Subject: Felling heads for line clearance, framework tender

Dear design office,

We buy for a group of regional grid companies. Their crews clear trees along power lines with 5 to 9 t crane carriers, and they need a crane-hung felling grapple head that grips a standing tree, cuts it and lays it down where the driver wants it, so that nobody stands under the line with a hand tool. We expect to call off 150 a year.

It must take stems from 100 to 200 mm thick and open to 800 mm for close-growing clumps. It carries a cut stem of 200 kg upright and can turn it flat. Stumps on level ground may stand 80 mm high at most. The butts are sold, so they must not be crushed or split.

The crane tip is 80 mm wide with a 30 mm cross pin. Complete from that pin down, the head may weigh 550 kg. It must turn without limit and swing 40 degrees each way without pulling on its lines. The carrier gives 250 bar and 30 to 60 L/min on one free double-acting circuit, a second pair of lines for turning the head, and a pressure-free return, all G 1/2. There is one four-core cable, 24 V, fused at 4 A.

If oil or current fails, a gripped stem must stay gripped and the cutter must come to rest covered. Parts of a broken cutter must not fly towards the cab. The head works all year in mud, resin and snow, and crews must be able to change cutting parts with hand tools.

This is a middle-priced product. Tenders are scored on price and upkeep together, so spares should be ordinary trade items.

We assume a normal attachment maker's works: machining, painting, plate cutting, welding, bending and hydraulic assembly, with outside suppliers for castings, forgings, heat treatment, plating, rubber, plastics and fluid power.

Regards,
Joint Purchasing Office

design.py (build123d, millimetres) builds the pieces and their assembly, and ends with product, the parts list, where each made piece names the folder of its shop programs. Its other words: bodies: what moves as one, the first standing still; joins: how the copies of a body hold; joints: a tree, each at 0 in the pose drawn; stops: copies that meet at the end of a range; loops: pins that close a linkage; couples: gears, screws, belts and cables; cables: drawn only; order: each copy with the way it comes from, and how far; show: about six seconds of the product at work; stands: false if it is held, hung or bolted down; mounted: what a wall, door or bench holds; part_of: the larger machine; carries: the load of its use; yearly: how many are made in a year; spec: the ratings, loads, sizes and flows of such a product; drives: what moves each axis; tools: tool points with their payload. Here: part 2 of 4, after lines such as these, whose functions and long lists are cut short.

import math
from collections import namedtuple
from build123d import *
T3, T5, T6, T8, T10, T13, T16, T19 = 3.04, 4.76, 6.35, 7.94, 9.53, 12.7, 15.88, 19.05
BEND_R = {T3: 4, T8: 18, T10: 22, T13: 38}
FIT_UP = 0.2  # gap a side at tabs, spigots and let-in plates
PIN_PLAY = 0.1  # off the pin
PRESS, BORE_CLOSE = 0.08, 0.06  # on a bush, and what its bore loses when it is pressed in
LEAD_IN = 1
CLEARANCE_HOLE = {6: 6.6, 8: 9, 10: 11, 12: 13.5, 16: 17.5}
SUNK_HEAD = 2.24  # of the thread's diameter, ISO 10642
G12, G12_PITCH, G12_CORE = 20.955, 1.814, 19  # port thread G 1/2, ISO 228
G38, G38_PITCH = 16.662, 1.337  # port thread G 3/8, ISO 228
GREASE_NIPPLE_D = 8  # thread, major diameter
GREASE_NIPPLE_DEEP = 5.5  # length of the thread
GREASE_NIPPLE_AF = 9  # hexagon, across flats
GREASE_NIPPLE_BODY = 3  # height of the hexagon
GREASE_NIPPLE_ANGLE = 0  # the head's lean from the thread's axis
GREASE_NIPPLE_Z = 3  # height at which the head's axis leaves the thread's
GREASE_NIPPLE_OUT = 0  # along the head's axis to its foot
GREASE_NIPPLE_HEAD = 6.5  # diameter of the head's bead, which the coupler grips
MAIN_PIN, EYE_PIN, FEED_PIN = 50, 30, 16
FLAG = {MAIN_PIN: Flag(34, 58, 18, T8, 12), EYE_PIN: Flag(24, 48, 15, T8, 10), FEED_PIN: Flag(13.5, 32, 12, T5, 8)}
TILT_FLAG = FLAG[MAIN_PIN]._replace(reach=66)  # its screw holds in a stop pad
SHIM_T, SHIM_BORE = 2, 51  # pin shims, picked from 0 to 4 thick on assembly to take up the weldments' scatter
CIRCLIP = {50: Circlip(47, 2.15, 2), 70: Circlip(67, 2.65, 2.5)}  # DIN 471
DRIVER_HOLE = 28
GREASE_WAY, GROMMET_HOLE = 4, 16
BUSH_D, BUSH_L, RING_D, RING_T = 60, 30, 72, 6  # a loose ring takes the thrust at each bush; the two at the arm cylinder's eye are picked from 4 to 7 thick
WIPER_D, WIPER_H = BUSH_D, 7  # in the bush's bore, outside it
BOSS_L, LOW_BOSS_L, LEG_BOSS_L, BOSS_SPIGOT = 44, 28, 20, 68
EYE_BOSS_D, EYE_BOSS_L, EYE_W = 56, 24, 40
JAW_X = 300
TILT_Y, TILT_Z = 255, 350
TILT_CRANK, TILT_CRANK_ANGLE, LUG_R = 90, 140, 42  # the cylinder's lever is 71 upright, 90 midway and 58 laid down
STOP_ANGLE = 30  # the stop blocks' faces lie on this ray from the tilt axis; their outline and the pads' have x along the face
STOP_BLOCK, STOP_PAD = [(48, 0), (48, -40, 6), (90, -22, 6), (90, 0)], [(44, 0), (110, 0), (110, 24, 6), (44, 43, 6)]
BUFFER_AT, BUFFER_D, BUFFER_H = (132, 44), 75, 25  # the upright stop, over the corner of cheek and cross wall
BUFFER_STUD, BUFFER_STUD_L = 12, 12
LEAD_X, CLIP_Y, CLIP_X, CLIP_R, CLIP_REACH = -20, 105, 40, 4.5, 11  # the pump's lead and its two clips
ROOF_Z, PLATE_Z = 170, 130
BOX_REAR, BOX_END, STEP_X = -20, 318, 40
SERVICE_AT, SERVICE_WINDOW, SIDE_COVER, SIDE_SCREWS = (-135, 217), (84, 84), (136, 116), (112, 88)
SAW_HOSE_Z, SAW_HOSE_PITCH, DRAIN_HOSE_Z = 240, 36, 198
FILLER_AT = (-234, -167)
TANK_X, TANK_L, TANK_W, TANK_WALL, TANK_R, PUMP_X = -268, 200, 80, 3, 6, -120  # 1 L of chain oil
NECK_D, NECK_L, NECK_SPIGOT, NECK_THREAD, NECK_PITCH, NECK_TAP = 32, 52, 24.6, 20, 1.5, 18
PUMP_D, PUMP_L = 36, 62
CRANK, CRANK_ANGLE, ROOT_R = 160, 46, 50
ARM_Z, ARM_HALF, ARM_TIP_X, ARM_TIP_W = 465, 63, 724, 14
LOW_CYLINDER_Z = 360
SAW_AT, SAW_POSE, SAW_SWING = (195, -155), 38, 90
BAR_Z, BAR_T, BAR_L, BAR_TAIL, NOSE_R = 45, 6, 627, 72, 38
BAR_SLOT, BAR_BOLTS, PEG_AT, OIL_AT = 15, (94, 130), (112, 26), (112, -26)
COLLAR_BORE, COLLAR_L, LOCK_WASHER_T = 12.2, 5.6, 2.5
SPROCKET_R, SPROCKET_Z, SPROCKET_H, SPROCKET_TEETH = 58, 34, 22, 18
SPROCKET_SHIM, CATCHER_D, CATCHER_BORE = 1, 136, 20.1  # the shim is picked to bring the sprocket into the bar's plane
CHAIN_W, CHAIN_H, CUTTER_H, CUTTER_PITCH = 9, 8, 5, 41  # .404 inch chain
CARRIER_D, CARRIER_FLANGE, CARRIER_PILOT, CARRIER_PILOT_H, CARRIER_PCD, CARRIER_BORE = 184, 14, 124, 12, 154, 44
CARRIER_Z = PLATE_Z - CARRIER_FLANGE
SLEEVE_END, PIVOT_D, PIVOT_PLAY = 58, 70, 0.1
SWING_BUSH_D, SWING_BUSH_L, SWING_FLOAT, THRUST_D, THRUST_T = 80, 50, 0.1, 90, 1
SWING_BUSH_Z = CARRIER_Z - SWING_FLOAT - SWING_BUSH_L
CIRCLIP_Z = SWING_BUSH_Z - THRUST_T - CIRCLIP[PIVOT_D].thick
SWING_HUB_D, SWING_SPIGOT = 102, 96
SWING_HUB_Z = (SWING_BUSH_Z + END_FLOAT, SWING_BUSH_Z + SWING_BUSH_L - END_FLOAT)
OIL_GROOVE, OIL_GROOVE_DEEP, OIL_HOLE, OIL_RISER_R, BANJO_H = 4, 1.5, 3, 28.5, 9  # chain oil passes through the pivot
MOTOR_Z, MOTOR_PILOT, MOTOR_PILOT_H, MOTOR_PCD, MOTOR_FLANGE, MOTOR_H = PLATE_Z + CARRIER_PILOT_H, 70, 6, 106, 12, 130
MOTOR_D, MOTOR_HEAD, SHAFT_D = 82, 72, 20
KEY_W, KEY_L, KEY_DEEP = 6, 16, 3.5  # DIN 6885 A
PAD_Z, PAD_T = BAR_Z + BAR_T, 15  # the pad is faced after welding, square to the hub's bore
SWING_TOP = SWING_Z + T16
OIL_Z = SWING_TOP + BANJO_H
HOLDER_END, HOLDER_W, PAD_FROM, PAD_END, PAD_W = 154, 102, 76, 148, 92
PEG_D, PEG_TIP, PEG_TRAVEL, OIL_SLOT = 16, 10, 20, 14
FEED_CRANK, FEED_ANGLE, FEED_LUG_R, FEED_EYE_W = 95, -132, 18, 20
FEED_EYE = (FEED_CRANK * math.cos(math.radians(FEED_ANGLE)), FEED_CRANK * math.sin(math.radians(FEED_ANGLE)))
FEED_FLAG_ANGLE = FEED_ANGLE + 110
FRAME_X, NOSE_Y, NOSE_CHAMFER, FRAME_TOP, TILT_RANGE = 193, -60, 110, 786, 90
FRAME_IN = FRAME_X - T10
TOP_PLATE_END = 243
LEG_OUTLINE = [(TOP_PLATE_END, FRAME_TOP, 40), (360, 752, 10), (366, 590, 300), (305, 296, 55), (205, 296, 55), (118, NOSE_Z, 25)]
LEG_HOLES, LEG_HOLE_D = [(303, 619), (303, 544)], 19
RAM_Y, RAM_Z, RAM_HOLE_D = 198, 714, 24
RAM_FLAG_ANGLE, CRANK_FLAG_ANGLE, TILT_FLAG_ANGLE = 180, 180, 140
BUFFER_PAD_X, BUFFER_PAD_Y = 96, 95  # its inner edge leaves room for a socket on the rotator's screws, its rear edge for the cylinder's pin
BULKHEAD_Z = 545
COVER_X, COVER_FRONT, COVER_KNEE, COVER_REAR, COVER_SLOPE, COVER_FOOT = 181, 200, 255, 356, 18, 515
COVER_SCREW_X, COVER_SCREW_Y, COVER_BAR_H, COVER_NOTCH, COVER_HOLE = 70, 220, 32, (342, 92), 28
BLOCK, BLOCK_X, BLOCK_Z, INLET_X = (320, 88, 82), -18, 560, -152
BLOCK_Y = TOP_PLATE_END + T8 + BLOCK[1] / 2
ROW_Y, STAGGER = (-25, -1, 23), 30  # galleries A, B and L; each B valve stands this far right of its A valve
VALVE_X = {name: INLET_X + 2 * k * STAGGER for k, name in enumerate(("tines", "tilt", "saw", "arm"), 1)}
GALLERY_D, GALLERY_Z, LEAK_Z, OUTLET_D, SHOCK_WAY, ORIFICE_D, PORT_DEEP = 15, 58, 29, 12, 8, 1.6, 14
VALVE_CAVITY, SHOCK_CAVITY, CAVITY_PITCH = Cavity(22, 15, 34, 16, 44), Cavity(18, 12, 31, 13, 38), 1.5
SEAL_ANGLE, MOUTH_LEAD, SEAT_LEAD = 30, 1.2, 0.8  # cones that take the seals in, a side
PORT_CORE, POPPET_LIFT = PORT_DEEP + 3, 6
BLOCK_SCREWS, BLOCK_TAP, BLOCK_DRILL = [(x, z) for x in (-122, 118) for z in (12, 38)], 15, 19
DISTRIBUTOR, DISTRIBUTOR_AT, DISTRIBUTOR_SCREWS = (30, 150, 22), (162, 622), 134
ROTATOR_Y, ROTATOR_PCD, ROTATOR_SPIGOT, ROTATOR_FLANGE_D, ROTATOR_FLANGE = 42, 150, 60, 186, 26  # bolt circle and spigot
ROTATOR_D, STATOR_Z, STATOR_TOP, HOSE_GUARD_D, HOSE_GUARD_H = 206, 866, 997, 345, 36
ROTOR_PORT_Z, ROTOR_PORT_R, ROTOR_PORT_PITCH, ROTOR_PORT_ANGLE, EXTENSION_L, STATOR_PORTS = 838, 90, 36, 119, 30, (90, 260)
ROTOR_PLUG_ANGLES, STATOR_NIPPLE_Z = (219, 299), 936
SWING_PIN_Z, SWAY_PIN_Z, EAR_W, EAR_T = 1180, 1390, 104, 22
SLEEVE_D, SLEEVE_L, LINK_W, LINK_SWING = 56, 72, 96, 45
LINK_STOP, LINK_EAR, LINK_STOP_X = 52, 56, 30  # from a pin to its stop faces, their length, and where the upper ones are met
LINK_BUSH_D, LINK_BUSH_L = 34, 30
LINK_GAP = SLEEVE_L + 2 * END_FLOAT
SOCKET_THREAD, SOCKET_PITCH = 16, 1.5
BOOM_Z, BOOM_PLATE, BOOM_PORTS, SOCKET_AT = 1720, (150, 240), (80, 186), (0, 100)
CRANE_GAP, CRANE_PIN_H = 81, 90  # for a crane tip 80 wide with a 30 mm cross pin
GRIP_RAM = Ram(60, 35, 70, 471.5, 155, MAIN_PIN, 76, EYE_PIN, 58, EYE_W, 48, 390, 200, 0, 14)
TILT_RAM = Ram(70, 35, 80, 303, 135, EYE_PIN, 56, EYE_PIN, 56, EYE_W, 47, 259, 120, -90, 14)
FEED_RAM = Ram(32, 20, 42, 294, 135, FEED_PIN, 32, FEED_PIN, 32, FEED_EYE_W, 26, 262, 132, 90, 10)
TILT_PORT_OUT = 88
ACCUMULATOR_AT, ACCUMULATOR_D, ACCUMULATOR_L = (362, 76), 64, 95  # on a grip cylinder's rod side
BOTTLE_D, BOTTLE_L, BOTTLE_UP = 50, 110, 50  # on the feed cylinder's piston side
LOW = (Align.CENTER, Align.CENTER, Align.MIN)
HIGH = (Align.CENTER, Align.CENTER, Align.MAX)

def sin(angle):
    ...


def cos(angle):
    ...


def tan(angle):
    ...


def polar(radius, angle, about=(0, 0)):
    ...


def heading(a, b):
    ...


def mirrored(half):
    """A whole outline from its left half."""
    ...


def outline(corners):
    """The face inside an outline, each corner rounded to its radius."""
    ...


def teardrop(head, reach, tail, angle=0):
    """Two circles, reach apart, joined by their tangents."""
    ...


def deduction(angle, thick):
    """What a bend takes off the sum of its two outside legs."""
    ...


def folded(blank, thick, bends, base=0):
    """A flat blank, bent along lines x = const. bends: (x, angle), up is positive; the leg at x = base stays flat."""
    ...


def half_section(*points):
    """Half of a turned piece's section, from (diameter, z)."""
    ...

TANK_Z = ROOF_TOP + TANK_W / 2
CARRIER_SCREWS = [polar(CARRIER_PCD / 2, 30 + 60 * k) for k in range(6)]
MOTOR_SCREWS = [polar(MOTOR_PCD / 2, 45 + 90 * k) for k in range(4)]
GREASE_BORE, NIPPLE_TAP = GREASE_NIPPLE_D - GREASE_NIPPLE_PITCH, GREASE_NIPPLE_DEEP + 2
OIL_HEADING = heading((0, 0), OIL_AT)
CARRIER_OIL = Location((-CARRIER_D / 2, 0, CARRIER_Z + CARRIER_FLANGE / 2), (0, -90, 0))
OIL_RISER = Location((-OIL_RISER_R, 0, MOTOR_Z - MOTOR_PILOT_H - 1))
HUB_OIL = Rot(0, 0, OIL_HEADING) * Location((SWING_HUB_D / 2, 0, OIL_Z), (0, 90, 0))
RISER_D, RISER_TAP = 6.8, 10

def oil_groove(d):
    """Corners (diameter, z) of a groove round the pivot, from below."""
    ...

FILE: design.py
def make_saw_carrier():
    """Carries the motor above; the bar swings on its sleeve. Chain oil enters at the rim and runs down inside the sleeve to its groove."""
    pivot, clip, recess = PIVOT_D - PIVOT_PLAY, CIRCLIP[PIVOT_D], OIL_RISER.position.Z
    with BuildPart() as carrier:
        revolve(half_section((CARRIER_BORE, SLEEVE_END + 0.5), (CARRIER_BORE + 1, SLEEVE_END), (pivot - 2 * LEAD_IN, SLEEVE_END), (pivot, SLEEVE_END + LEAD_IN),
                             (pivot, CIRCLIP_Z), (clip.groove, CIRCLIP_Z), (clip.groove, CIRCLIP_Z + clip.slot), (pivot, CIRCLIP_Z + clip.slot), *oil_groove(pivot),
                             (pivot, CARRIER_Z), (CARRIER_D - 2 * LEAD_IN, CARRIER_Z), (CARRIER_D, CARRIER_Z + LEAD_IN),
                             (CARRIER_D, PLATE_Z), (CARRIER_PILOT, PLATE_Z), (CARRIER_PILOT, MOTOR_Z - LEAD_IN), (CARRIER_PILOT - 2 * LEAD_IN, MOTOR_Z),
                             (MOTOR_PILOT + 2 * LEAD_IN, MOTOR_Z), (MOTOR_PILOT, MOTOR_Z - LEAD_IN), (MOTOR_PILOT, recess), (CARRIER_BORE, recess)), Axis.Z)
        with Locations(*(Location((*at, CARRIER_Z), (180, 0, 0)) for at in CARRIER_SCREWS)):
            CounterSinkHole(CLEARANCE_HOLE[10] / 2, SUNK_HEAD * 10 / 2, counter_sink_angle=90)
        with Locations(*MOTOR_SCREWS):
            Hole(4)
        with Locations(CARRIER_OIL):
            Hole(GREASE_NIPPLE_D / 2, NIPPLE_TAP + 1)
            Hole(GREASE_BORE / 2, CARRIER_D / 2 - OIL_RISER_R - 1)
        with Locations(OIL_RISER):
            Hole(4, RISER_TAP)
            Hole(RISER_D / 2, recess - OIL_Z + OIL_GROOVE)
        with Locations(Location((-pivot / 2, 0, OIL_Z), (0, -90, 0))):
            Hole(OIL_HOLE / 2, pivot / 2 - OIL_RISER_R)
    return carrier.part


def make_swing_bush():
    """Long enough to bear a stem that settles on the bar; its ends are the thrust faces. The chain oil passes through its wall and keeps it wet."""
    seat, bore, low, high = SWING_BUSH_D + PRESS, PIVOT_D + BORE_CLOSE, SWING_BUSH_Z, SWING_BUSH_Z + SWING_BUSH_L
    with BuildPart() as bush:
        revolve(half_section((bore + 2 * LEAD_IN, low), (seat - 1, low), (seat, low + 2), *oil_groove(seat), (seat, high - 0.5), (seat - 1, high),
                             (bore + 2 * LEAD_IN, high), (bore, high - LEAD_IN), (bore, low + LEAD_IN)), Axis.Z)
        with Locations(Location((0, 0, OIL_Z), (0, 90, 0))):
            Cylinder(OIL_HOLE / 2, seat, align=LOW, mode=Mode.SUBTRACT)
    return bush.part


def make_swing_hub():
    """Its shoulder sets it square on the swing arm."""
    low, high = SWING_HUB_Z
    with BuildPart() as hub:
        revolve(half_section((SWING_BUSH_D, low + LEAD_IN), (SWING_BUSH_D + 2 * LEAD_IN, low), (SWING_SPIGOT - 2 * LEAD_IN, low), (SWING_SPIGOT, low + LEAD_IN),
                             (SWING_SPIGOT, SWING_TOP), (SWING_HUB_D, SWING_TOP), (SWING_HUB_D, high - LEAD_IN), (SWING_HUB_D - 2 * LEAD_IN, high),
                             (SWING_BUSH_D + 2 * LEAD_IN, high), (SWING_BUSH_D, high - LEAD_IN)), Axis.Z)
        with Locations(HUB_OIL):
            Hole(GREASE_NIPPLE_D / 2, SWING_HUB_D / 4)
    return hub.part


def make_chain_catcher():
    """Clamped under the sprocket, it keeps a thrown or broken chain on the shaft."""
    with BuildPart() as disc:
        Cylinder(CATCHER_D / 2, T5, align=LOW)
        Hole(CATCHER_BORE / 2)
    return disc.part


SWING_RING_R = SWING_HUB_D / 2 + 13
FEED_SCREW = polar(FLAG[FEED_PIN].reach, FEED_FLAG_ANGLE, FEED_EYE)


def make_swing_arm():
    """Bar holder toward +x, and the feed crank."""
    with BuildPart() as arm:
        with BuildSketch() as plate:
            add(teardrop(SWING_RING_R, FEED_CRANK, FEED_LUG_R, FEED_ANGLE))
            add(teardrop(SWING_RING_R, math.hypot(*FEED_SCREW), FEED_LUG_R - 3, heading((0, 0), FEED_SCREW)))  # seat of the pin's flag
            add(outline([(0, -HOLDER_W / 2), (HOLDER_END, -HOLDER_W / 2, 8), (HOLDER_END, HOLDER_W / 2, 8), (0, HOLDER_W / 2)]))
            fillet([v for v in plate.vertices() if 30 < v.X < SWING_RING_R and abs(v.Y) < HOLDER_W / 2 + 1], 6)
            Circle(SWING_SPIGOT / 2 + FIT_UP, mode=Mode.SUBTRACT)
            with Locations(*((x, 0) for x in BAR_BOLTS)):
                Circle(8, mode=Mode.SUBTRACT)  # room for the tips of the bar bolts
        extrude(amount=T16)
        with Locations(FEED_EYE):
            Hole(FEED_PIN / 2)
        with Locations(FEED_SCREW):
            Hole(FLAG[FEED_PIN].screw / 2)
        with Locations(OIL_AT):
            Hole(4)
    return arm.part


def make_feed_lug():
    with BuildPart() as lug:
        with BuildSketch():
            add(teardrop(SWING_RING_R, FEED_CRANK, FEED_LUG_R, FEED_ANGLE))
            Circle(SWING_HUB_D / 2 + FIT_UP, mode=Mode.SUBTRACT)
        extrude(amount=T10)
        with Locations(FEED_EYE):
            Hole(FEED_PIN / 2)
    return lug.part


PAD_OUTLINE = [(PAD_FROM, -PAD_W / 2, 8), (PAD_END, -PAD_W / 2, 8), (PAD_END, PAD_W / 2, 8), (PAD_FROM, PAD_W / 2, 8)]
TENSION_Z = PAD_T / 2
TENSION_MOUTH = Location((PAD_END, PEG_AT[1], TENSION_Z), (0, 90, 0))


def make_bar_pad():
    """One slot guides the tension peg; the other keeps oil on the bar's oil hole wherever the bar is set."""
    with BuildPart() as pad:
        with BuildSketch():
            add(outline(PAD_OUTLINE))
            for place, width in ((PEG_AT, PEG_D + 0.6), (OIL_AT, OIL_SLOT)):
                with Locations(place):
                    SlotCenterToCenter(PEG_TRAVEL, width, mode=Mode.SUBTRACT)
        extrude(amount=PAD_T)
        with Locations(*((x, 0) for x in BAR_BOLTS)):
            Hole(6)
        with Locations(TENSION_MOUTH):
            Cylinder(CLEARANCE_HOLE[8] / 2, PAD_END - PEG_AT[0], align=HIGH, mode=Mode.SUBTRACT)
    return pad.part


def make_bar_clamp():
    with BuildPart() as clamp:
        extrude(outline(PAD_OUTLINE), amount=T10)
        with Locations(*((x, 0) for x in BAR_BOLTS)):
            Hole(CLEARANCE_HOLE[12] / 2)
    return clamp.part


def make_bar_collar():
    """Fills the guide bar's 15 mm mounting slot round a bolt."""
    with BuildPart() as collar:
        Cylinder((BAR_SLOT - PIN_PLAY) / 2, COLLAR_L, align=LOW)
        chamfer(collar.edges().group_by(Axis.Z)[-1], 0.4)
        Hole(COLLAR_BORE / 2)
    return collar.part


def make_tension_peg():
    """A nut shut in between bar and swing arm. Its tip, below z = 0, stands in the bar's adjuster hole."""
    top = PAD_T - 2 * FIT_UP
    with BuildPart() as peg:
        revolve(half_section((0, 1 - BAR_T), (PEG_TIP - 1, 1 - BAR_T), (PEG_TIP, 1.5 - BAR_T), (PEG_TIP, 0), (PEG_D, 0), (PEG_D, top - LEAD_IN), (PEG_D - 2 * LEAD_IN, top), (0, top)), Axis.Z)
        with Locations((0, 0, TENSION_Z)):
            Cylinder(4, 2 * PEG_D, rotation=(0, 90, 0), mode=Mode.SUBTRACT)
    return peg.part


# ---------------------------------------------------------------- tilt frame
NOSE_HALF, CHAMFER_L = FRAME_X - NOSE_CHAMFER, NOSE_CHAMFER / cos(45)
SHELL_LINES = (NOSE_HALF - deduction(45, T10) / 2, NOSE_HALF + CHAMFER_L - 1.5 * deduction(45, T10))
SHELL_BENDS = [(s * x, -45) for x in reversed(SHELL_LINES) for s in (-1, 1)]
LEG_0 = NOSE_HALF + CHAMFER_L - 2 * deduction(45, T10) - NOSE_Y - NOSE_CHAMFER  # where y = 0 would lie on the flat of a leg
TILT_SCREW = polar(TILT_FLAG.reach, TILT_FLAG_ANGLE, (TILT_Y, TILT_Z))
RAM_SCREW = polar(FLAG[EYE_PIN].reach, RAM_FLAG_ANGLE, (RAM_Y, RAM_Z))


def shell_blank():
    """Faceted nose and both legs in one piece."""
    with BuildSketch() as shell:
        add(outline(mirrored([(-LEG_0 - y, *rest) for y, *rest in LEG_OUTLINE])))
        for (y, z), d in [((TILT_Y, TILT_Z), BOSS_SPIGOT + 2 * FIT_UP), ((RAM_Y, RAM_Z), RAM_HOLE_D), *((at, LEG_HOLE_D) for at in LEG_HOLES)]:
            with Locations((-LEG_0 - y, z), (LEG_0 + y, z)):
                Circle(d / 2, mode=Mode.SUBTRACT)
        with Locations((LEG_0 + TILT_SCREW[0], TILT_SCREW[1])):
            Circle(CLEARANCE_HOLE[TILT_FLAG.screw] / 2, mode=Mode.SUBTRACT)
        with Locations((LEG_0 + RAM_SCREW[0], RAM_SCREW[1])):
            Circle(DRIVER_HOLE / 2, mode=Mode.SUBTRACT)
    return shell.sketch


def make_shell():
    with BuildPart() as shell:
        add(folded(shell_blank(), T10, SHELL_BENDS))
    return shell.part


ROTATOR_SCREWS = [polar(ROTATOR_PCD / 2, 60 * k) for k in range(6)]
TOP_PLATE_Z = FRAME_TOP - T19


def make_top_plate():
    wall, bend = T10 + FIT_UP, BEND_R[T10]
    slide = wall * tan(22.5)
    with BuildPart() as plate:
        extrude(outline(mirrored([(wall - FRAME_X, TOP_PLATE_END + 2), (wall - FRAME_X, NOSE_Y + NOSE_CHAMFER + slide, bend), (slide - NOSE_HALF, NOSE_Y + wall, bend)])), amount=T19)
        with Locations((0, ROTATOR_Y)):
            Hole(ROTATOR_SPIGOT / 2 + FIT_UP)
            with Locations(*ROTATOR_SCREWS):
                Hole(CLEARANCE_HOLE[16] / 2)
        with Locations((0, COVER_SCREW_Y)):
            with GridLocations(2 * COVER_SCREW_X, 0, 2, 1):
                Hole(4)
    return plate.part


def make_ram_lug():
    front, rear, low = RAM_SCREW[0] - 22, TOP_PLATE_END, RAM_Z - LUG_R
    with BuildPart() as lug:
        extrude(outline([(front, TOP_PLATE_Z), (front, low, 40), (rear, low, 30), (rear, TOP_PLATE_Z)]), amount=T16)
        with Locations((RAM_Y, RAM_Z)):
            Hole(EYE_BOSS_D / 2 + FIT_UP)
        with Locations(RAM_SCREW):
            Hole(FLAG[EYE_PIN].screw / 2)
    return lug.part


def make_buffer_pad():
    """Let into the corner between the nose's facet and the leg, and welded to both."""
    wall = T10 + FIT_UP
    x, y = FRAME_X - wall, NOSE_Y + NOSE_CHAMFER + wall * tan(22.5)
    with BuildPart() as pad:
        extrude(outline([(BUFFER_PAD_X, y - (x - BUFFER_PAD_X), 3), (x, y, BEND_R[T10]), (x, BUFFER_PAD_Y), (BUFFER_PAD_X, BUFFER_PAD_Y, 40)]), amount=T16)
    return pad.part


def make_stop_pad():
    with BuildPart() as pad:
        extrude(outline(STOP_PAD), amount=T19)
        with Locations(polar(TILT_FLAG.reach, TILT_FLAG_ANGLE - STOP_ANGLE - TILT_RANGE)):
            Hole(TILT_FLAG.screw / 2)
    return pad.part


BULKHEAD_HOLES = [*((x, BLOCK_Z + z, CLEARANCE_HOLE[8]) for x, z in BLOCK_SCREWS), *((DISTRIBUTOR_AT[0], DISTRIBUTOR_AT[1] + s * DISTRIBUTOR_SCREWS / 2, 6) for s in (-1, 1))]


def make_bulkhead():
    with BuildPart() as wall:
        with BuildSketch():
            with Locations((0, (BULKHEAD_Z + TOP_PLATE_Z) / 2)):
                Rectangle(2 * FRAME_IN, TOP_PLATE_Z - BULKHEAD_Z)
        extrude(amount=T8)
        for x, z, d in BULKHEAD_HOLES:
            with Locations((x, z)):
                Hole(d / 2)
    return wall.part


CLIP_DROP = -4


def make_cover_bar():
    with BuildPart() as bar:
        Box(2 * FRAME_IN, COVER_BAR_H, T10, align=LOW)
        with GridLocations(2 * COVER_SCREW_X, 0, 2, 1):
            Hole(4)
        with Locations((CLIP_X, CLIP_DROP)):
            Hole(3)
    return bar.part


COVER_RAMP = (COVER_REAR - COVER_KNEE) / cos(COVER_SLOPE)
COVER_CORNER = COVER_KNEE + COVER_RAMP - deduction(COVER_SLOPE, T3)
COVER_BENDS = [(COVER_KNEE - deduction(COVER_SLOPE, T3) / 2, -COVER_SLOPE), (COVER_CORNER - deduction(90 - COVER_SLOPE, T3) / 2, COVER_SLOPE - 90)]


def rear_cover_blank():
    """x runs rearward over the top plate, down the slope and down the back."""
    foot = COVER_CORNER - deduction(90 - COVER_SLOPE, T3) + FRAME_TOP + T3 - COVER_RAMP * sin(COVER_SLOPE) - COVER_FOOT
    with BuildSketch() as cover:
        add(outline([(COVER_FRONT, -COVER_X, 8), (foot, -COVER_X, 8), (foot, COVER_X, 8), (COVER_NOTCH[0], COVER_X, 8), (*COVER_NOTCH, 20),
                     (COVER_FRONT, COVER_NOTCH[1], 8)]))
        with Locations((COVER_KNEE + COVER_HOLE - deduction(COVER_SLOPE, T3), -DISTRIBUTOR_AT[0])):
            Circle(GROMMET_HOLE / 2, mode=Mode.SUBTRACT)
        with Locations((COVER_SCREW_Y, 0), (foot - COVER_BAR_H / 2, 0)):
            with GridLocations(0, 2 * COVER_SCREW_X, 1, 2):
                Circle(CLEARANCE_HOLE[8] / 2, mode=Mode.SUBTRACT)
    return cover.sketch


def make_rear_cover():
    with BuildPart() as cover:
        add(folded(rear_cover_blank(), T3, COVER_BENDS, base=COVER_SCREW_Y))
    return cover.part


STATIONS = {name: [(x + k * STAGGER, ROW_Y[k]) for k in (0, 1)] for name, x in VALVE_X.items()}
VALVES = [at for pair in STATIONS.values() for at in pair]
SHOCKED = [STATIONS["tines"][0], *STATIONS["tilt"], STATIONS["arm"][0]]
INLETS, DRAIN = list(zip((INLET_X, INLET_X + STAGGER, INLET_X), ROW_Y)), (VALVE_X["saw"], ROW_Y[2])
GALLERIES = list(zip(ROW_Y, (GALLERY_Z, GALLERY_Z, LEAK_Z)))
GALLERY_ENDS = [Location((BLOCK_X + s * BLOCK[0] / 2, y, z), (0, s * 90, 0)) for s in (-1, 1) for y, z in GALLERIES]
SHOCK_PORTS = [Location((x, BLOCK[1] / 2, LEAK_Z), (-90, 0, 0)) for x, _ in SHOCKED]
BLOCK_TAPS = [Location((x, -BLOCK[1] / 2, z), (90, 0, 0)) for x, z in BLOCK_SCREWS]


def cavity(size):
    """The room of a cartridge: a cone seats the seal under its head, and another leads in the seal on its nose."""
    thread, deep, core, seat, floor = size
    with BuildPart() as room:
        revolve(half_section((0, 0), (thread + 2 * MOUTH_LEAD, 0), (thread, -MOUTH_LEAD / tan(SEAL_ANGLE)), (thread, -deep), (thread - CAVITY_PITCH, -deep), (thread - CAVITY_PITCH, -core),
                             (seat + 2 * SEAT_LEAD, -core), (seat, -core - SEAT_LEAD / tan(SEAL_ANGLE)), (seat, -floor), (0, -floor)), Axis.Z)
    return room.part


def make_valve_block():
    """Three galleries, fed from above. Each valve on top opens A or B to the port straight below it; each shock valve, from the rear, lies between such a port and L."""
    length, depth, height = BLOCK
    with BuildPart() as block:
        with Locations((BLOCK_X, 0)):
            Box(*BLOCK, align=LOW)
        with Locations(*((x, y, height) for x, y in VALVES)):
            add(cavity(VALVE_CAVITY), mode=Mode.SUBTRACT)
            Hole(OUTLET_D / 2)
        with Locations(*VALVES, DRAIN, *((x, y, height) for x, y in INLETS)):
            Hole(G12 / 2, PORT_DEEP)
            Hole(G12_CORE / 2, PORT_CORE)
        for inlet, (_, z) in zip(INLETS, GALLERIES):
            with Locations((*inlet, height)):
                Hole(OUTLET_D / 2, height - z)
        with Locations(DRAIN):
            Hole(OUTLET_D / 2, LEAK_Z)
        for port, (_, y) in zip(SHOCK_PORTS, SHOCKED):
            with Locations(port):
                add(cavity(SHOCK_CAVITY), mode=Mode.SUBTRACT)
                Hole(SHOCK_WAY / 2, depth / 2 - y)
        with Locations(*GALLERY_ENDS):
            Hole(GALLERY_D / 2, length / 2)
            Hole(G38 / 2, PORT_DEEP - 2)
        with Locations(*BLOCK_TAPS):
            Hole(4, BLOCK_TAP)
            Hole(6.8 / 2, BLOCK_DRILL)
    return block.part


# ---------------------------------------------------------------- link and boom adapter
LINK_L = SWAY_PIN_Z - SWING_PIN_Z


def make_link_plate():
    """Two of them are slotted into each other at right angles; both reach both sleeves, to carry the rotator's torque. The flats of its ears end the swing."""
    lap, slot = LINK_L - SLEEVE_D / 2, T19 / 2 + FIT_UP
    ear = polar(LINK_EAR, 180 - LINK_SWING, polar(LINK_STOP, -90 - LINK_SWING))
    side = [(*ear, 6), (-LINK_W / 2, LINK_W / 2, 30), (-LINK_W / 2, LINK_L / 2, 60), (6 - SLEEVE_L / 2, lap, 4), (-slot, lap), (-slot, LINK_L / 2)]
    with BuildPart() as plate:
        extrude(outline([(0, -LINK_STOP / cos(LINK_SWING), LINK_STOP + 4), *mirrored(side)]), amount=T19)
        Hole(SLEEVE_D / 2 + FIT_UP)
    return plate.part


def pin_ear(height):
    """Its pin is at the origin, and its foot that far along y."""
    with BuildPart() as ear:
        extrude(outline(mirrored([(-LINK_EAR, height), (-LINK_EAR, LINK_STOP, 40), (-40, -42, 34)])), amount=T19)
        Hole(EYE_PIN / 2)
        with Locations((0, FLAG[EYE_PIN].reach)):
            Hole(FLAG[EYE_PIN].screw / 2)
    return ear.part


def make_boom_cheek():
    return pin_ear(BOOM_Z - SWAY_PIN_Z)


def make_crane_ear():
    return pin_ear(CRANE_PIN_H)


def make_link_stop():
    """Two of them box in the boom cheeks; the link's ears meet their lower edges."""
    with BuildPart() as stop:
        extrude(outline(mirrored([(-LINK_GAP / 2, LINK_STOP), (-LINK_GAP / 2, BOOM_Z - SWAY_PIN_Z)])), amount=T19)
    return stop.part


def five_ports(pitch):
    """Two lines turn the rotator, A and B pass through it, and the leak line lies between the front pair."""
    return [*((i * pitch[0] / 2, j * pitch[1] / 2) for i in (-1, 1) for j in (-1, 1)), (0, -pitch[1] / 2)]


def make_boom_plate():
    with BuildPart() as plate:
        with BuildSketch():
            RectangleRounded(*BOOM_PLATE, 30)
        extrude(amount=T19)
        with Locations(*five_ports(BOOM_PORTS)):
            Hole(G12 / 2)
        with Locations(SOCKET_AT):
            Hole(SOCKET_THREAD / 2)
    return plate.part


# ---------------------------------------------------------------- bought units
STUD_L = 62  # a hose end, from its seat to the end of its ferrule
BULKHEAD_STUD = T19 + 16
PLUG_L = 14  # an M12 plug over its socket
OIL_TAIL, PILOT_TAIL, STATOR_TAIL, SOCKET_TAIL = 16, 22, 44, 26


def hose_tail(hose, length=STUD_L):
    """Swivel nut and crimped ferrule, along z."""
    with BuildPart() as tail:
        with BuildSketch():
            RegularPolygon((hose + 7) / 2, 6, major_radius=False)
        extrude(amount=0.4 * length)
        Cylinder(hose / 2 + 2, length, align=LOW)
        chamfer(tail.edges().group_by(Axis.Z)[-1], 1)
    return tail.part


def hose_end(thread, deep, hose, length=STUD_L):
    with BuildPart() as end:
        add(hose_tail(hose, length))
        Cylinder(thread / 2 + 1.5, 3, align=LOW)  # with a soft seal
        Cylinder(thread / 2, deep, align=HIGH)
        Hole(hose * 0.28)
    return end.part


def make_large_hose_end():
    return hose_end(G12, PORT_DEEP - 2, 20)


def make_bulkhead_hose_end():
    """Its long stud stands through the boom plate, for the carrier's hose."""
    return hose_end(G12, BULKHEAD_STUD, 20)


def make_port_extension():
    with BuildPart() as extension:
        Cylinder(12.5, EXTENSION_L, align=LOW)
        with BuildSketch(Plane.XY.offset(EXTENSION_L - 24)):
            RegularPolygon(13.5, 6, major_radius=False)
        extrude(amount=22)
        Cylinder(G12 / 2, PORT_DEEP - 2, align=HIGH)
        Hole(5.6)
        with Locations((0, 0, EXTENSION_L)):
            Hole(G12 / 2, PORT_DEEP + 2)
    return extension.part


def make_small_hose_end():
    return hose_end(G12, PORT_DEEP - 2, 14)


def make_oil_stud():
    return hose_end(GREASE_NIPPLE_D, GREASE_NIPPLE_DEEP + 1, 6, OIL_TAIL)


OIL_PORT = Rot(0, 0, 180 + OIL_HEADING) * Location((7, 0, BANJO_H), (0, 90, 0))


def make_oil_nipple():
    """A banjo union: its line comes level from the swing hub."""
    with BuildPart() as union:
        Cylinder(8, 16, align=LOW)
        Cylinder(4, 8, align=HIGH)
        with BuildSketch(Plane.XY.offset(16)):
            RegularPolygon(6, 6, major_radius=False)
        extrude(amount=4)
        with Locations(OIL_PORT):
            add(hose_tail(6, OIL_TAIL))
        Cylinder(1.5, 20, mode=Mode.SUBTRACT)
    return union.part


STATOR_NIPPLE = Location((-ROTATOR_D / 2, 0, STATOR_NIPPLE_Z), (0, -90, 0))


def make_rotator_stator():
    """Vane motor housing with its tie-bolt ribs, hose guard and hanging ears; z as in the head."""
    guard_top = STATOR_TOP + HOSE_GUARD_H
    with BuildPart() as stator:
        revolve(half_section((91, STATOR_Z), (ROTATOR_D - 24, STATOR_Z), (ROTATOR_D, STATOR_Z + 14), (ROTATOR_D, STATOR_Z + 46), (ROTATOR_D - 20, STATOR_Z + 50),
                             (ROTATOR_D - 20, STATOR_Z + 76), (ROTATOR_D - 2, STATOR_Z + 78), (ROTATOR_D - 2, STATOR_Z + 86), (ROTATOR_D - 20, STATOR_Z + 88),
                             (ROTATOR_D - 20, STATOR_TOP), (ROTATOR_D, STATOR_TOP), (ROTATOR_D, guard_top - 8), (HOSE_GUARD_D - 54, guard_top - 8), (HOSE_GUARD_D - 14, STATOR_TOP + 15),
                             (HOSE_GUARD_D - 14, STATOR_TOP), (HOSE_GUARD_D, STATOR_TOP), (HOSE_GUARD_D, STATOR_TOP + 20),
                             (HOSE_GUARD_D - 50, guard_top), (0, guard_top), (0, STATOR_TOP - 20), (91, STATOR_TOP - 20), (91, STATOR_Z + 85),
                             (141, STATOR_Z + 85), (141, STATOR_Z + 30), (91, STATOR_Z + 30)), Axis.Z)
        with Locations((0, 0, STATOR_Z + 46)):
            with PolarLocations(ROTATOR_D / 2 - 13, 12, start_angle=15):
                Cylinder(12, STATOR_TOP - STATOR_Z - 46, align=LOW)
        with BuildSketch(Plane.YZ):
            add(outline(mirrored([(-EAR_W / 2 - 6, guard_top), (-EAR_W / 2 + 6, SWING_PIN_Z + 40, 42)])))
        extrude(amount=LINK_GAP / 2 + EAR_T, both=True)
        with Locations((0, 0, SWING_PIN_Z - LINK_STOP)):
            Box(LINK_GAP, 2 * EAR_W, 140, align=LOW, mode=Mode.SUBTRACT)  # the link's ears meet the floor of this fork
        with Locations(STATOR_NIPPLE):
            Cylinder(8, 14, align=HIGH)
            Hole(GREASE_NIPPLE_D / 2, NIPPLE_TAP)
        with Locations(Location((0, 0, SWING_PIN_Z), (0, 90, 0))):
            Hole(EYE_PIN / 2)
        with Locations(Location((LINK_GAP / 2 + EAR_T, 0, SWING_PIN_Z - FLAG[EYE_PIN].reach), (0, 90, 0))):
            Hole(FLAG[EYE_PIN].screw / 2, 18)
        with Locations((0, 0, guard_top)):
            with Locations(*five_ports(STATOR_PORTS)):
                add(hose_tail(20, STATOR_TAIL))
            with Locations((0, STATOR_PORTS[1] / 2)):
                add(hose_tail(8, SOCKET_TAIL))  # gland of the slip ring
    return stator.part


ROTOR_PORTS = [Rot(0, 0, ROTOR_PORT_ANGLE) * Location((ROTOR_PORT_R, s * ROTOR_PORT_PITCH, ROTOR_PORT_Z), (0, 90, 0)) for s in (1, -1, 0)]  # A, B and L
ROTOR_PLUGS = [Rot(0, 0, angle) * Location((ROTOR_PORT_R, 0, ROTOR_PORT_Z), (0, 90, 0)) for angle in ROTOR_PLUG_ANGLES]
ROTOR_GLAND = Rot(0, 0, ROTOR_PORT_ANGLE - 60) * Location((80, 0, ROTOR_PORT_Z), (0, 90, 0))

def make_rotator_rotor():
    neck, flange_top = 116, FRAME_TOP + ROTATOR_FLANGE
    with BuildPart() as rotor:
        revolve(half_section((0, FRAME_TOP - 8), (ROTATOR_SPIGOT - 2, FRAME_TOP - 8), (ROTATOR_SPIGOT, FRAME_TOP - 7), (ROTATOR_SPIGOT, FRAME_TOP), (ROTATOR_FLANGE_D, FRAME_TOP),
                             (ROTATOR_FLANGE_D, flange_top - 3), (ROTATOR_FLANGE_D - 6, flange_top), (neck + 54, flange_top), (neck + 54, STATOR_Z - 8), (neck + 40, STATOR_Z - 0.5),
                             (90, STATOR_Z - 0.5), (90, STATOR_Z + 30), (140, STATOR_Z + 30), (140, STATOR_Z + 84.5), (90, STATOR_Z + 84.5),
                             (90, STATOR_TOP - 21), (0, STATOR_TOP - 21)), Axis.Z)
        with Locations(*((*at, FRAME_TOP) for at in ROTATOR_SCREWS)):
            Cylinder(8, ROTATOR_FLANGE - 1, align=LOW, mode=Mode.SUBTRACT)
        with Locations(*ROTOR_PORTS):
            Cylinder(17, 30, align=HIGH)
            Hole(G12 / 2, PORT_DEEP + 2)
        with Locations(ROTOR_GLAND):
            add(hose_tail(8, STATOR_TAIL))
        with Locations(*ROTOR_PLUGS):
            Cylinder(13, 14, align=HIGH)  # plugged cross drillings
            Hole(G38 / 2, PORT_DEEP - 2)
    return rotor.part


def ram_eye(outer, pin, ram, way):
    with BuildPart() as eye:
        Cylinder(outer / 2, ram.width)
        with Locations((way * ram.neck / 2, 0, 0)):
            Box(ram.neck, 0.75 * outer if way > 0 else ram.rod, ram.width)
        Hole(pin / 2 + 0.05)
        chamfer(eye.edges().filter_by(GeomType.CIRCLE).filter_by(lambda e: e.radius < pin / 2 + 1), LEAD_IN)
    return eye.part


RAM_BASE, RAM_PISTON, RAM_TAIL = 12, 30, 30


def ram_ports(ram):
    """Where the hose tails start, in the barrel's coordinates: base side, then rod side. The tilt cylinder's point down its rod; the feed cylinder has only one."""
    roll, out, sides = Rot(ram.roll, 0, 0), ram.tube / 2 + 14, (1 - ram.hose, ram.hose - 1)
    if ram is GRIP_RAM:
        return [Location((ram.port_x + side, out, 0), (-90, 0, 0)) for side in sides]
    if ram is TILT_RAM:
        return [roll * Location((ram.port_x + 17, TILT_PORT_OUT - side, 0), (0, 90, 0)) for side in sides]
    return [roll * Location((ram.port_x, out, 0), (-90, 0, 0))]


def ram_barrel(ram):
    along, length = Plane.YZ, 4 * ram.hose - 2 if ram is GRIP_RAM else 34
    reach = TILT_PORT_OUT + 2 * ram.hose if ram is TILT_RAM else ram.tube / 2 + 14
    with BuildPart() as barrel:
        with Locations(along.offset(ram.neck)):
            Cylinder(ram.tube / 2, ram.front - ram.neck, align=LOW)
        chamfer(barrel.edges().filter_by(GeomType.CIRCLE), 2)
        add(ram_eye(ram.base_eye, ram.base_pin, ram, 1))
        with Locations(Rot(ram.roll, 0, 0)):
            with Locations((ram.port_x, reach / 2, 0)):
                Box(length, reach, 34)  # port block
            with Locations(Location((ram.neck + 18, ram.tube / 2 + 3, 0), (0, 90, 0))):
                Cylinder(5, ram.front - ram.neck - 44, align=LOW)  # oil pipes to both ends
        with Locations(*ram_ports(ram)):
            add(hose_tail(ram.hose - 2, RAM_TAIL))
        with Locations(along.offset(ram.neck + RAM_BASE)):
            Cylinder(ram.bore / 2, RAM_PISTON + ram.stroke, align=LOW, mode=Mode.SUBTRACT)
            Cylinder(ram.rod / 2 + 0.05, ram.front, align=LOW, mode=Mode.SUBTRACT)
    return barrel.part


def ram_rod(ram):
    """Drawn closed."""
    with BuildPart() as rod:
        with Locations(Plane.YZ.offset(ram.neck + RAM_BASE)):
            Cylinder(ram.bore / 2 - 0.05, RAM_PISTON, align=LOW)
            Cylinder(ram.rod / 2, ram.closed - ram.neck - RAM_BASE - ram.rod_eye / 2 + 2, align=LOW)
        with Locations((ram.closed, 0, 0)):
            add(ram_eye(ram.rod_eye, ram.rod_pin, ram._replace(neck=ram.rod_eye / 2 + 8), -1))
    return rod.part


ACCUMULATOR_PORT = Location((*ACCUMULATOR_AT, 0), (0, -90, 0))


def make_grip_barrel():
    (x, y), inner = ACCUMULATOR_AT, GRIP_RAM.bore / 2
    with BuildPart() as barrel:
        add(ram_barrel(GRIP_RAM))
        with BuildSketch(Plane.YZ.offset(x)):
            add(outline([(inner, -16), (y + 16, -16, 15), (y + 16, 16, 15), (inner, 16)]))
        extrude(amount=GRIP_RAM.front - x - 2)
        with Locations(ACCUMULATOR_PORT):
            Hole(G12 / 2, PORT_DEEP + 2)
    return barrel.part


def make_accumulator():
    neck = 10
    with BuildPart() as accumulator:
        with Locations((0, 0, neck)):
            Cylinder(ACCUMULATOR_D / 2, ACCUMULATOR_L - neck, align=LOW)
        fillet(accumulator.edges().filter_by(GeomType.CIRCLE), 22)
        with BuildSketch():
            RegularPolygon(13.5, 6, major_radius=False)
        extrude(amount=neck + 2)
        Cylinder(G12 / 2, PORT_DEEP - 2, align=HIGH)
    return accumulator.part


def make_grip_rod():
    return ram_rod(GRIP_RAM)


def make_tilt_barrel():
    return ram_barrel(TILT_RAM)


def make_tilt_rod():
    return ram_rod(TILT_RAM)


def make_feed_barrel():
    with BuildPart() as barrel:
        with Locations(Location((0, 0, BOTTLE_UP), (0, 90, 0))):
            Cylinder(BOTTLE_D / 2, BOTTLE_L, align=LOW)
        fillet(barrel.edges().filter_by(GeomType.CIRCLE), 10)
        with Locations((FEED_RAM.neck + 12, 0, FEED_RAM.bore / 2 + 1)):
            Box(20, 16, BOTTLE_UP / 2, align=LOW)
        add(ram_barrel(FEED_RAM))
    return barrel.part


def make_feed_rod():
    return ram_rod(FEED_RAM)


SPROCKET_TOP, CATCHER_Z = SPROCKET_Z + SPROCKET_H, SPROCKET_Z - T5
SHAFT_END, SHAFT_SHOULDER, END_WASHER_T = CATCHER_Z + 1, SPROCKET_TOP + SPROCKET_SHIM, 3
KEY_SEAT = Location((SHAFT_D / 2 - KEY_DEEP, 0, SPROCKET_Z + SPROCKET_H / 2), (0, 90, 0))
MOTOR_PORTS = [Location((s * SAW_HOSE_PITCH / 2, MOTOR_HEAD / 2, SAW_HOSE_Z), (-90, 0, 0)) for s in (-1, 1)]
PILOT_PORT = Location((-MOTOR_HEAD / 2, 0, SAW_HOSE_Z), (0, -90, 0))
MOTOR_DRAIN = Location((0, MOTOR_D / 2 + 7, DRAIN_HOSE_Z), (-90, 0, 0))


def make_motor_case():
    """Its head holds the run-down check valve and the valve that feeds and vents the bar cylinder; the case has a drain of its own."""
    head_z = SAW_HOSE_Z - 26
    with BuildPart() as case:
        revolve(half_section((25.1, SLEEVE_END + 2), (CARRIER_BORE - 3, SLEEVE_END + 2), (CARRIER_BORE - 1, SLEEVE_END + 3), (CARRIER_BORE - 1, MOTOR_Z - MOTOR_PILOT_H),
                             (MOTOR_PILOT - 0.06, MOTOR_Z - MOTOR_PILOT_H), (MOTOR_PILOT - 0.06, MOTOR_Z), (CARRIER_PILOT - 4, MOTOR_Z), (CARRIER_PILOT - 4, MOTOR_Z + MOTOR_FLANGE),
                             (MOTOR_D, MOTOR_Z + MOTOR_FLANGE), (MOTOR_D, head_z), (0, head_z), (0, head_z - 10), (62, head_z - 10), (62, MOTOR_Z + 10), (25.1, MOTOR_Z + 10)), Axis.Z)
        with BuildSketch(Plane.XY.offset(head_z)):
            RectangleRounded(MOTOR_HEAD, MOTOR_HEAD, 22)
            Rectangle(MOTOR_HEAD - 12, MOTOR_HEAD / 2, align=(Align.CENTER, Align.MIN))
        extrude(amount=MOTOR_Z + MOTOR_H - head_z)
        with Locations(MOTOR_DRAIN):
            Cylinder(14, 14, align=HIGH)
        with Locations(*MOTOR_PORTS, MOTOR_DRAIN):
            Hole(G12 / 2, PORT_DEEP + 2)
        with Locations(PILOT_PORT):
            add(hose_tail(8, PILOT_TAIL))
        with Locations(*((*at, MOTOR_Z) for at in MOTOR_SCREWS)):
            Hole(CLEARANCE_HOLE[8] / 2, MOTOR_FLANGE + 1)
    return case.part


def make_shaft_key():
    with BuildPart() as key:
        with BuildSketch():
            SlotOverall(KEY_L, KEY_W)
        extrude(amount=KEY_W)
    return key.part


def make_motor_shaft():
    """With the piston barrel at its top, a keyway, and a left-hand M8 in its end."""
    top = SAW_HOSE_Z - 36.5
    with BuildPart() as shaft:
        revolve(half_section((0, SHAFT_END), (SHAFT_D - 1, SHAFT_END), (SHAFT_D, SHAFT_END + 0.5), (SHAFT_D, SHAFT_SHOULDER), (25, SHAFT_SHOULDER), (25, MOTOR_Z + 10), (61, MOTOR_Z + 10), (61, top), (0, top)), Axis.Z)
        with BuildSketch(Plane(KEY_SEAT)):
            SlotOverall(KEY_L, KEY_W)
        extrude(amount=KEY_W, mode=Mode.SUBTRACT)
        with Locations((0, 0, SHAFT_END)):
            Hole(4, 20)
    return shaft.part


def make_drive_sprocket():
    with BuildPart() as sprocket:
        Cylinder(20, SPROCKET_H, align=LOW)
        with Locations((0, 0, BAR_Z - SPROCKET_Z - 2)):
            Cylinder(SPROCKET_R, BAR_T + 4, align=LOW)
            with Locations((0, 0, BAR_T / 2 + 2)):
                with PolarLocations(SPROCKET_R, SPROCKET_TEETH):
                    Box(16, 14, 2.4, mode=Mode.SUBTRACT)  # pockets for the drive links
        Hole(SHAFT_D / 2 + 0.01)
        with Locations((SHAFT_D / 2 - 0.2, 0, 0)):
            Box(KEY_W, KEY_W + 0.02, SPROCKET_H, align=LOW, mode=Mode.SUBTRACT)
    return sprocket.part


def flat_ring(bore, outer, thick):
    with BuildPart() as ring:
        Cylinder(outer / 2, thick, align=LOW)
        Hole(bore / 2)
    return ring.part


def make_sprocket_washer():
    return flat_ring(8.4, 30, END_WASHER_T)


def make_sprocket_shim():
    return flat_ring(SHAFT_D + 0.1, 28, SPROCKET_SHIM)


def make_lock_washer():
    return flat_ring(13, 19.5, LOCK_WASHER_T)


def make_pin_shim():
    return flat_ring(SHIM_BORE, RING_D, SHIM_T)


def make_thrust_ring():
    return flat_ring(SHIM_BORE, RING_D, RING_T)


def make_thrust_washer():
    return flat_ring(PIVOT_D + 0.1, THRUST_D, THRUST_T)


def make_orifice_disc():
    """Lies on the cavity's floor, below the reamed seat, under the valve's nose."""
    return flat_ring(ORIFICE_D, VALVE_CAVITY.seat - 0.6, NOSE_GAP)


def make_guide_bar():
    with BuildPart() as bar:
        with BuildSketch():
            add(teardrop(SPROCKET_R, BAR_L, NOSE_R))
            Rectangle(2 * BAR_TAIL, 3 * SPROCKET_R, mode=Mode.SUBTRACT)
            with Locations((BAR_TAIL, 0)):
                SlotOverall(2 * (BAR_BOLTS[1] - BAR_TAIL) + 40, BAR_SLOT, mode=Mode.SUBTRACT)
            with Locations(PEG_AT):
                Circle(PEG_TIP / 2 + 0.2, mode=Mode.SUBTRACT)
            with Locations(OIL_AT):
                Circle(GREASE_WAY / 2, mode=Mode.SUBTRACT)
        extrude(amount=BAR_T)
        with BuildSketch(Plane.XY.offset(BAR_T / 2)):
            with Locations((BAR_L, 0)):
                Circle(NOSE_R + 1)
                Circle(14, mode=Mode.SUBTRACT)
        extrude(amount=1.1, both=True, mode=Mode.SUBTRACT)  # room for the nose sprocket
        with Locations((BAR_L, 0, BAR_T / 2)):
            with PolarLocations(9, 5):
                Cylinder(2.2, BAR_T + 0.6)  # nose rivets
    return bar.part


def make_nose_sprocket():
    with BuildPart() as sprocket:
        with BuildSketch():
            Circle(NOSE_R)
            with PolarLocations(NOSE_R, 11):
                Circle(6, mode=Mode.SUBTRACT)
            Circle(14.05, mode=Mode.SUBTRACT)
        extrude(amount=1, both=True)
    return sprocket.part


def make_saw_chain():
    """Left and right cutters alternate; each has a bevelled top plate behind its depth gauge."""
    with BuildPart() as chain:
        with BuildSketch():
            add(teardrop(SPROCKET_R + CHAIN_H, BAR_L, NOSE_R + CHAIN_H))
            add(teardrop(SPROCKET_R, BAR_L, NOSE_R), mode=Mode.SUBTRACT)
        extrude(amount=CHAIN_W / 2 - 1, both=True)
        rim = teardrop(SPROCKET_R + CHAIN_H, BAR_L, NOSE_R + CHAIN_H).wire()
        count = 2 * round(rim.length / CUTTER_PITCH / 2)
        for k in range(count):
            at, along = rim.position_at(k / count), rim.tangent_at(k / count)
            with BuildSketch(Plane(at, x_dir=along, z_dir=(0, 0, 1)).offset(-CHAIN_W / 2 * (k % 2))):
                Polygon((-8, 4), (-8, 1 - CUTTER_H), (4, -CUTTER_H), (1, -1), (6, -1), (8, 1 - CUTTER_H), (11, 4), align=None)
        extrude(amount=CHAIN_W / 2)
    return chain.part


def circlip(size):
    inner = size.groove / 2
    with BuildPart() as ring:
        with BuildSketch():
            with Locations((0, 1.2)):
                Circle(inner + 4.6)
            with Locations((0, -inner - 2.5)):
                Rectangle(16, 9)
                Rectangle(6.3, 20, mode=Mode.SUBTRACT)
                with GridLocations(11.3, 0, 2, 1):
                    Circle(1.25, mode=Mode.SUBTRACT)
            Circle(inner, mode=Mode.SUBTRACT)
        extrude(amount=size.thick)
    return ring.part


def make_circlip():
    return circlip(CIRCLIP[PIVOT_D])


def make_pin_circlip():
    return circlip(CIRCLIP[MAIN_PIN])


def make_wiper():
    """Drawn free: rim and lip are squeezed by 12 to 15% between pocket and pin."""
    rim, lip = WIPER_D + 0.2, MAIN_PIN - 1.5
    with BuildPart() as wiper:
        revolve(half_section((rim, 0), (rim, WIPER_H - 0.5), (MAIN_PIN + 2, WIPER_H - 1.5), (lip, WIPER_H - 0.2), (lip, WIPER_H - 1.2),
                             (MAIN_PIN + 1, WIPER_H - 4), (MAIN_PIN + 1, 0)), Axis.Z)
    return wiper.part


def make_link_bush():
    with BuildPart() as bush:
        Cylinder((LINK_BUSH_D + PRESS) / 2, LINK_BUSH_L, align=LOW)
        Hole(EYE_PIN / 2)
        chamfer(bush.edges().filter_by(GeomType.CIRCLE), 0.4)
    return bush.part


VALVE_H, COIL_TOP, NOSE_GAP = 78, 62, 2
POPPET_D, POPPET_SEAT, POPPET_Z, POPPET_L = 10, 8, -30, 20


def cartridge(size, flats, head, cross_z, *inside):
    """Oil passes between the cross holes in its neck and its nose. head and inside are (diameter, z), out to the axis and back to the nose's bore."""
    thread, deep, core, seat, floor = size
    with BuildPart() as valve:
        revolve(half_section((POPPET_SEAT, NOSE_GAP - floor), (seat - 0.04, NOSE_GAP - floor), (seat - 0.04, -core), (seat - 3, 1 - core), (seat - 3, 1 - deep),
                             (thread, 1 - deep), (thread, 0), (flats - 3, 0), *head, *inside), Axis.Z)
        with BuildSketch():
            RegularPolygon(flats / 2, 6, major_radius=False)
        extrude(amount=9)
        with Locations(Location((0, 0, cross_z), (0, 90, 0)), Location((0, 0, cross_z), (90, 0, 0))):
            Cylinder(seat / 5, seat, mode=Mode.SUBTRACT)
    return valve.part


def poppet_valve(*head):
    chamber = POPPET_Z + POPPET_L + POPPET_LIFT
    return cartridge(VALVE_CAVITY, 27, head, POPPET_Z + 4, (0, chamber), (POPPET_D, chamber), (POPPET_D, POPPET_Z), (POPPET_SEAT, POPPET_Z))


def make_seat_valve():
    with BuildPart() as valve:
        add(poppet_valve((24, 11), (36, 11), (36, 54), (22, 54), (22, COIL_TOP), (0, COIL_TOP)))
        with Locations((0, 0, COIL_TOP)):
            Box(16, 14, VALVE_H - COIL_TOP, align=LOW)  # keyed two-pole plug
    return valve.part


def make_check_valve():
    return poppet_valve((24, 11), (0, 11))


def make_shock_valve():
    """Drawn shut."""
    shut = 2 - SHOCK_CAVITY.core
    return cartridge(SHOCK_CAVITY, 22, ((19, 11), (0, 11)), ROW_Y[2] - BLOCK[1] / 2, (0, shut), (POPPET_SEAT, shut))


def make_poppet():
    with BuildPart() as poppet:
        with Locations((0, 0, POPPET_Z)):
            Cylinder(POPPET_D / 2 - 0.01, POPPET_L, align=LOW)
        chamfer(poppet.edges().group_by(Axis.Z)[0], 0.4)
    return poppet.part


DISTRIBUTOR_OUTLETS = [Pos(0, y, DISTRIBUTOR[2]) for y in range(-50, 51, 20)]
DISTRIBUTOR_INLET = Location((0, -DISTRIBUTOR[1] / 2, DISTRIBUTOR[2] / 2), (90, 0, 0))


def make_distributor():
    with BuildPart() as box:
        with BuildSketch():
            RectangleRounded(*DISTRIBUTOR[:2], 6)
        extrude(amount=DISTRIBUTOR[2])
        with GridLocations(0, DISTRIBUTOR_SCREWS, 1, 2):
            Hole(3.3)
        with Locations(DISTRIBUTOR_INLET, *DISTRIBUTOR_OUTLETS):
            Cylinder(7.5, PLUG_L, align=LOW)  # M12 sockets, with their plugs
    return box.part


def make_cable_socket():
    with BuildPart() as socket:
        add(hose_tail(13, SOCKET_TAIL))
        Cylinder(SOCKET_THREAD / 2, T19, align=HIGH)
        Cylinder(6, T19 + 12, align=HIGH)
    return socket.part


PUMP_PLUG = Location((0, -PUMP_D / 2 + 2, PUMP_L - 16), (90, 0, 0))


def make_oil_pump():
    with BuildPart() as pump:
        Cylinder(PUMP_D / 2, PUMP_L, align=LOW)
        chamfer(pump.edges().filter_by(GeomType.CIRCLE), 2)
        Cylinder(NECK_THREAD / 2, 14, align=HIGH)
        with Locations((0, 0, PUMP_L)):
            add(hose_tail(6, OIL_TAIL))
        with Locations(PUMP_PLUG):
            Cylinder(6, PLUG_L - 2, align=LOW)
    return pump.part


def grommet(bore, panel):
    """The panel lies under z = 0."""
    lip = GROMMET_HOLE + 5
    with BuildPart() as ring:
        revolve(half_section((bore, 2.5), (lip - 2, 2.5), (lip, 0), (GROMMET_HOLE, 0), (GROMMET_HOLE, -panel), (lip - 1, -panel), (GROMMET_HOLE, -panel - 2.5), (bore, -panel - 2.5)), Axis.Z)
    return ring.part


def make_cable_grommet():
    return grommet(8.2, T3)


def make_line_grommet():
    return grommet(6.2, T8)


CLIP_T = 2


def make_lead_clip():
    """Its screw is at the origin; the lead runs along y."""
    with BuildPart() as clip:
        with BuildSketch(Plane.XZ):
            with Locations((-CLIP_REACH, CLIP_R)):
                Circle(CLIP_R)
            Polygon((-CLIP_REACH, 0), (7, 0), (7, CLIP_T), (-CLIP_REACH, CLIP_T), align=None)
            with Locations((-CLIP_REACH, CLIP_R)):
                Circle(2.6, mode=Mode.SUBTRACT)
        extrude(amount=6, both=True)
        Hole(CLEARANCE_HOLE[6] / 2)
    return clip.part


def make_buffer():
    with BuildPart() as buffer:
        Cylinder(BUFFER_D / 2, BUFFER_H, align=LOW)
        fillet(buffer.edges().group_by(Axis.Z)[-1], 4)
        Cylinder(BUFFER_STUD / 2, BUFFER_STUD_L, align=HIGH)
    return buffer.part


def make_filler_plug():
    with BuildPart() as plug:
        Cylinder(NECK_THREAD / 2, 14, align=HIGH)
        Cylinder(12.5, 4, align=LOW)
        with BuildSketch():
            RegularPolygon(9.5, 6, major_radius=False)
        extrude(amount=12)
    return plug.part


def make_gallery_plug():
    with BuildPart() as plug:
        Cylinder(G38 / 2, 9, align=HIGH)
        Cylinder(11, 3, align=LOW)
        with BuildSketch(Plane.XY.offset(3)):
            RegularPolygon(4, 6, major_radius=False)
        extrude(amount=-7, mode=Mode.SUBTRACT)
    return plug.part


def make_grease_nipple_nipple():
    lean = math.radians(GREASE_NIPPLE_ANGLE)
    along = (math.sin(lean), 0, math.cos(lean))
    with BuildPart() as nipple:
        Cylinder(GREASE_NIPPLE_D / 2, GREASE_NIPPLE_DEEP, align=(Align.CENTER, Align.CENTER, Align.MAX))
        chamfer(nipple.edges().group_by(Axis.Z)[0], 0.6)
        with BuildSketch():
            RegularPolygon(GREASE_NIPPLE_AF / 2, 6, major_radius=False, rotation=30)  # a flat faces +x
        extrude(amount=GREASE_NIPPLE_BODY)
        with BuildSketch(Plane(origin=(0, 0, GREASE_NIPPLE_Z), x_dir=(along[2], 0, -along[0]), z_dir=(0, -1, 0))):  # half the head
            f = GREASE_NIPPLE_OUT
            Polygon((0, 0), (3, 0), (3, f), (2.45, f + 1.4), (2.45, f + 2.8), (GREASE_NIPPLE_HEAD / 2, f + 3.8), (GREASE_NIPPLE_HEAD / 2, f + 4.9), (1.6, f + 7.5), (0, f + 7.5), align=None)
        revolve(axis=Axis((0, 0, GREASE_NIPPLE_Z), along))
        with Locations(Plane(origin=(0, 0, GREASE_NIPPLE_Z), x_dir=(along[2], 0, -along[0]), z_dir=along).offset(GREASE_NIPPLE_OUT + 7.5)):
            Cylinder(1, 1, mode=Mode.SUBTRACT)
            with Locations((0, 0, -0.9)):
                Sphere(0.9)  # the ball that closes it
        with Locations((0, 0, -GREASE_NIPPLE_DEEP)):
            Cylinder(1.25, GREASE_NIPPLE_DEEP + GREASE_NIPPLE_Z, align=(Align.CENTER, Align.CENTER, Align.MIN), mode=Mode.SUBTRACT)
    return nipple.part


def hex_bolt(d, length):
    flats, head = {8: (13, 5.3), 10: (16, 6.4), 12: (18, 7.5), 16: (24, 10)}[d]
    with BuildPart() as bolt:
        with BuildSketch():
            RegularPolygon(flats / 2, 6, major_radius=False)
        extrude(amount=head)
        revolve(half_section((0, 0), (flats, 0), (1.16 * flats, 0.15 * head), (1.16 * flats, 0.85 * head), (flats, head), (0, head)), Axis.Z, mode=Mode.INTERSECT)
        Cylinder(d / 2, length, align=HIGH)
        chamfer(bolt.edges().group_by(Axis.Z)[0], 0.6)
    return bolt.part


def cap_screw(d, length):
    head, key = {6: (10, 5), 8: (13, 6)}[d]
    with BuildPart() as screw:
        Cylinder(head / 2, d, align=LOW)
        Cylinder(d / 2, length, align=HIGH)
        chamfer(screw.edges().group_by(Axis.Z)[0] + screw.edges().group_by(Axis.Z)[-1], 0.6)
        with BuildSketch(Plane.XY.offset(d)):
            RegularPolygon(key / 2, 6, major_radius=False)
        extrude(amount=-0.55 * d, mode=Mode.SUBTRACT)
    return screw.part


def sunk_screw(d, length):
    head = SUNK_HEAD * d
    with BuildPart() as screw:
        revolve(half_section((0, -length), (d - 2, -length), (d, 1 - length), (d, (d - head) / 2), (head, 0), (0, 0)), Axis.Z)
        with BuildSketch():
            RegularPolygon({8: 5, 10: 6}[d] / 2, 6, major_radius=False)
        extrude(amount=-0.44 * d, mode=Mode.SUBTRACT)
    return screw.part


def make_oil_plug():
    with BuildPart() as screw:
        Cylinder(4, 8, align=HIGH)
        chamfer(screw.edges().group_by(Axis.Z)[0], 0.6)
        with BuildSketch():
            RegularPolygon(2, 6, major_radius=False)
        extrude(amount=-3, mode=Mode.SUBTRACT)
    return screw.part


# ---------------------------------------------------------------- where things lie
def level(z):
    return Pos(0, 0, z)


def facing(y):
    """A plate drawn in (x, z), its thickness from y toward the tree."""
    return Location(Plane.XZ.offset(-y))


def beside(x):
    """A plate drawn in (y, z), its thickness from x to the right."""
    return Location(Plane.YZ.offset(x))


FLIP = Rot(180, 0, 0)
RIGHT, LEFT, REAR = Rot(0, 90, 0), Rot(0, -90, 0), Rot(-90, 0, 0)  # turn +z that way
ARM = Pos(-JAW_X, 0) * Rot(0, 0, -CRANK_ANGLE)
TINES = Pos(JAW_X, 0)
SAW = Pos(*SAW_AT)
BAR = SAW * Rot(0, 0, 180 + SAW_POSE)
ROTATOR = Pos(0, ROTATOR_Y)
VALVE_BLOCK = Pos(0, BLOCK_Y, BLOCK_Z)
TANK = Pos(TANK_X, FILLER_AT[1], TANK_Z)
FILLER = Pos(*FILLER_AT, TANK_Z + TANK_W / 2)
PUMP_NECK = Pos(PUMP_X, FILLER_AT[1] + TANK_W / 2, TANK_Z) * REAR
SIDE = beside(BOX_END) * Pos(*SERVICE_AT)
BOX = Pos(DISTRIBUTOR_AT[0], TOP_PLATE_END + T8, DISTRIBUTOR_AT[1]) * REAR
BOOM = Pos(0, ROTATOR_Y, BOOM_Z)
TILT_AXIS = Pos(TILT_Y, TILT_Z)

ARM_EYE, TINE_EYE = polar(CRANK, -CRANK_ANGLE, (-JAW_X, 0)), polar(CRANK, 180 + CRANK_ANGLE, (JAW_X, 0))
BAR_EYE = polar(FEED_CRANK, 180 + SAW_POSE + FEED_ANGLE, SAW_AT)
ARM_RAM = Pos(JAW_X, 0, ARM_Z) * Rot(0, 0, heading((JAW_X, 0), ARM_EYE)) * FLIP
TINE_RAM = Pos(-JAW_X, 0, LOW_CYLINDER_Z) * Rot(0, 0, heading((-JAW_X, 0), TINE_EYE))
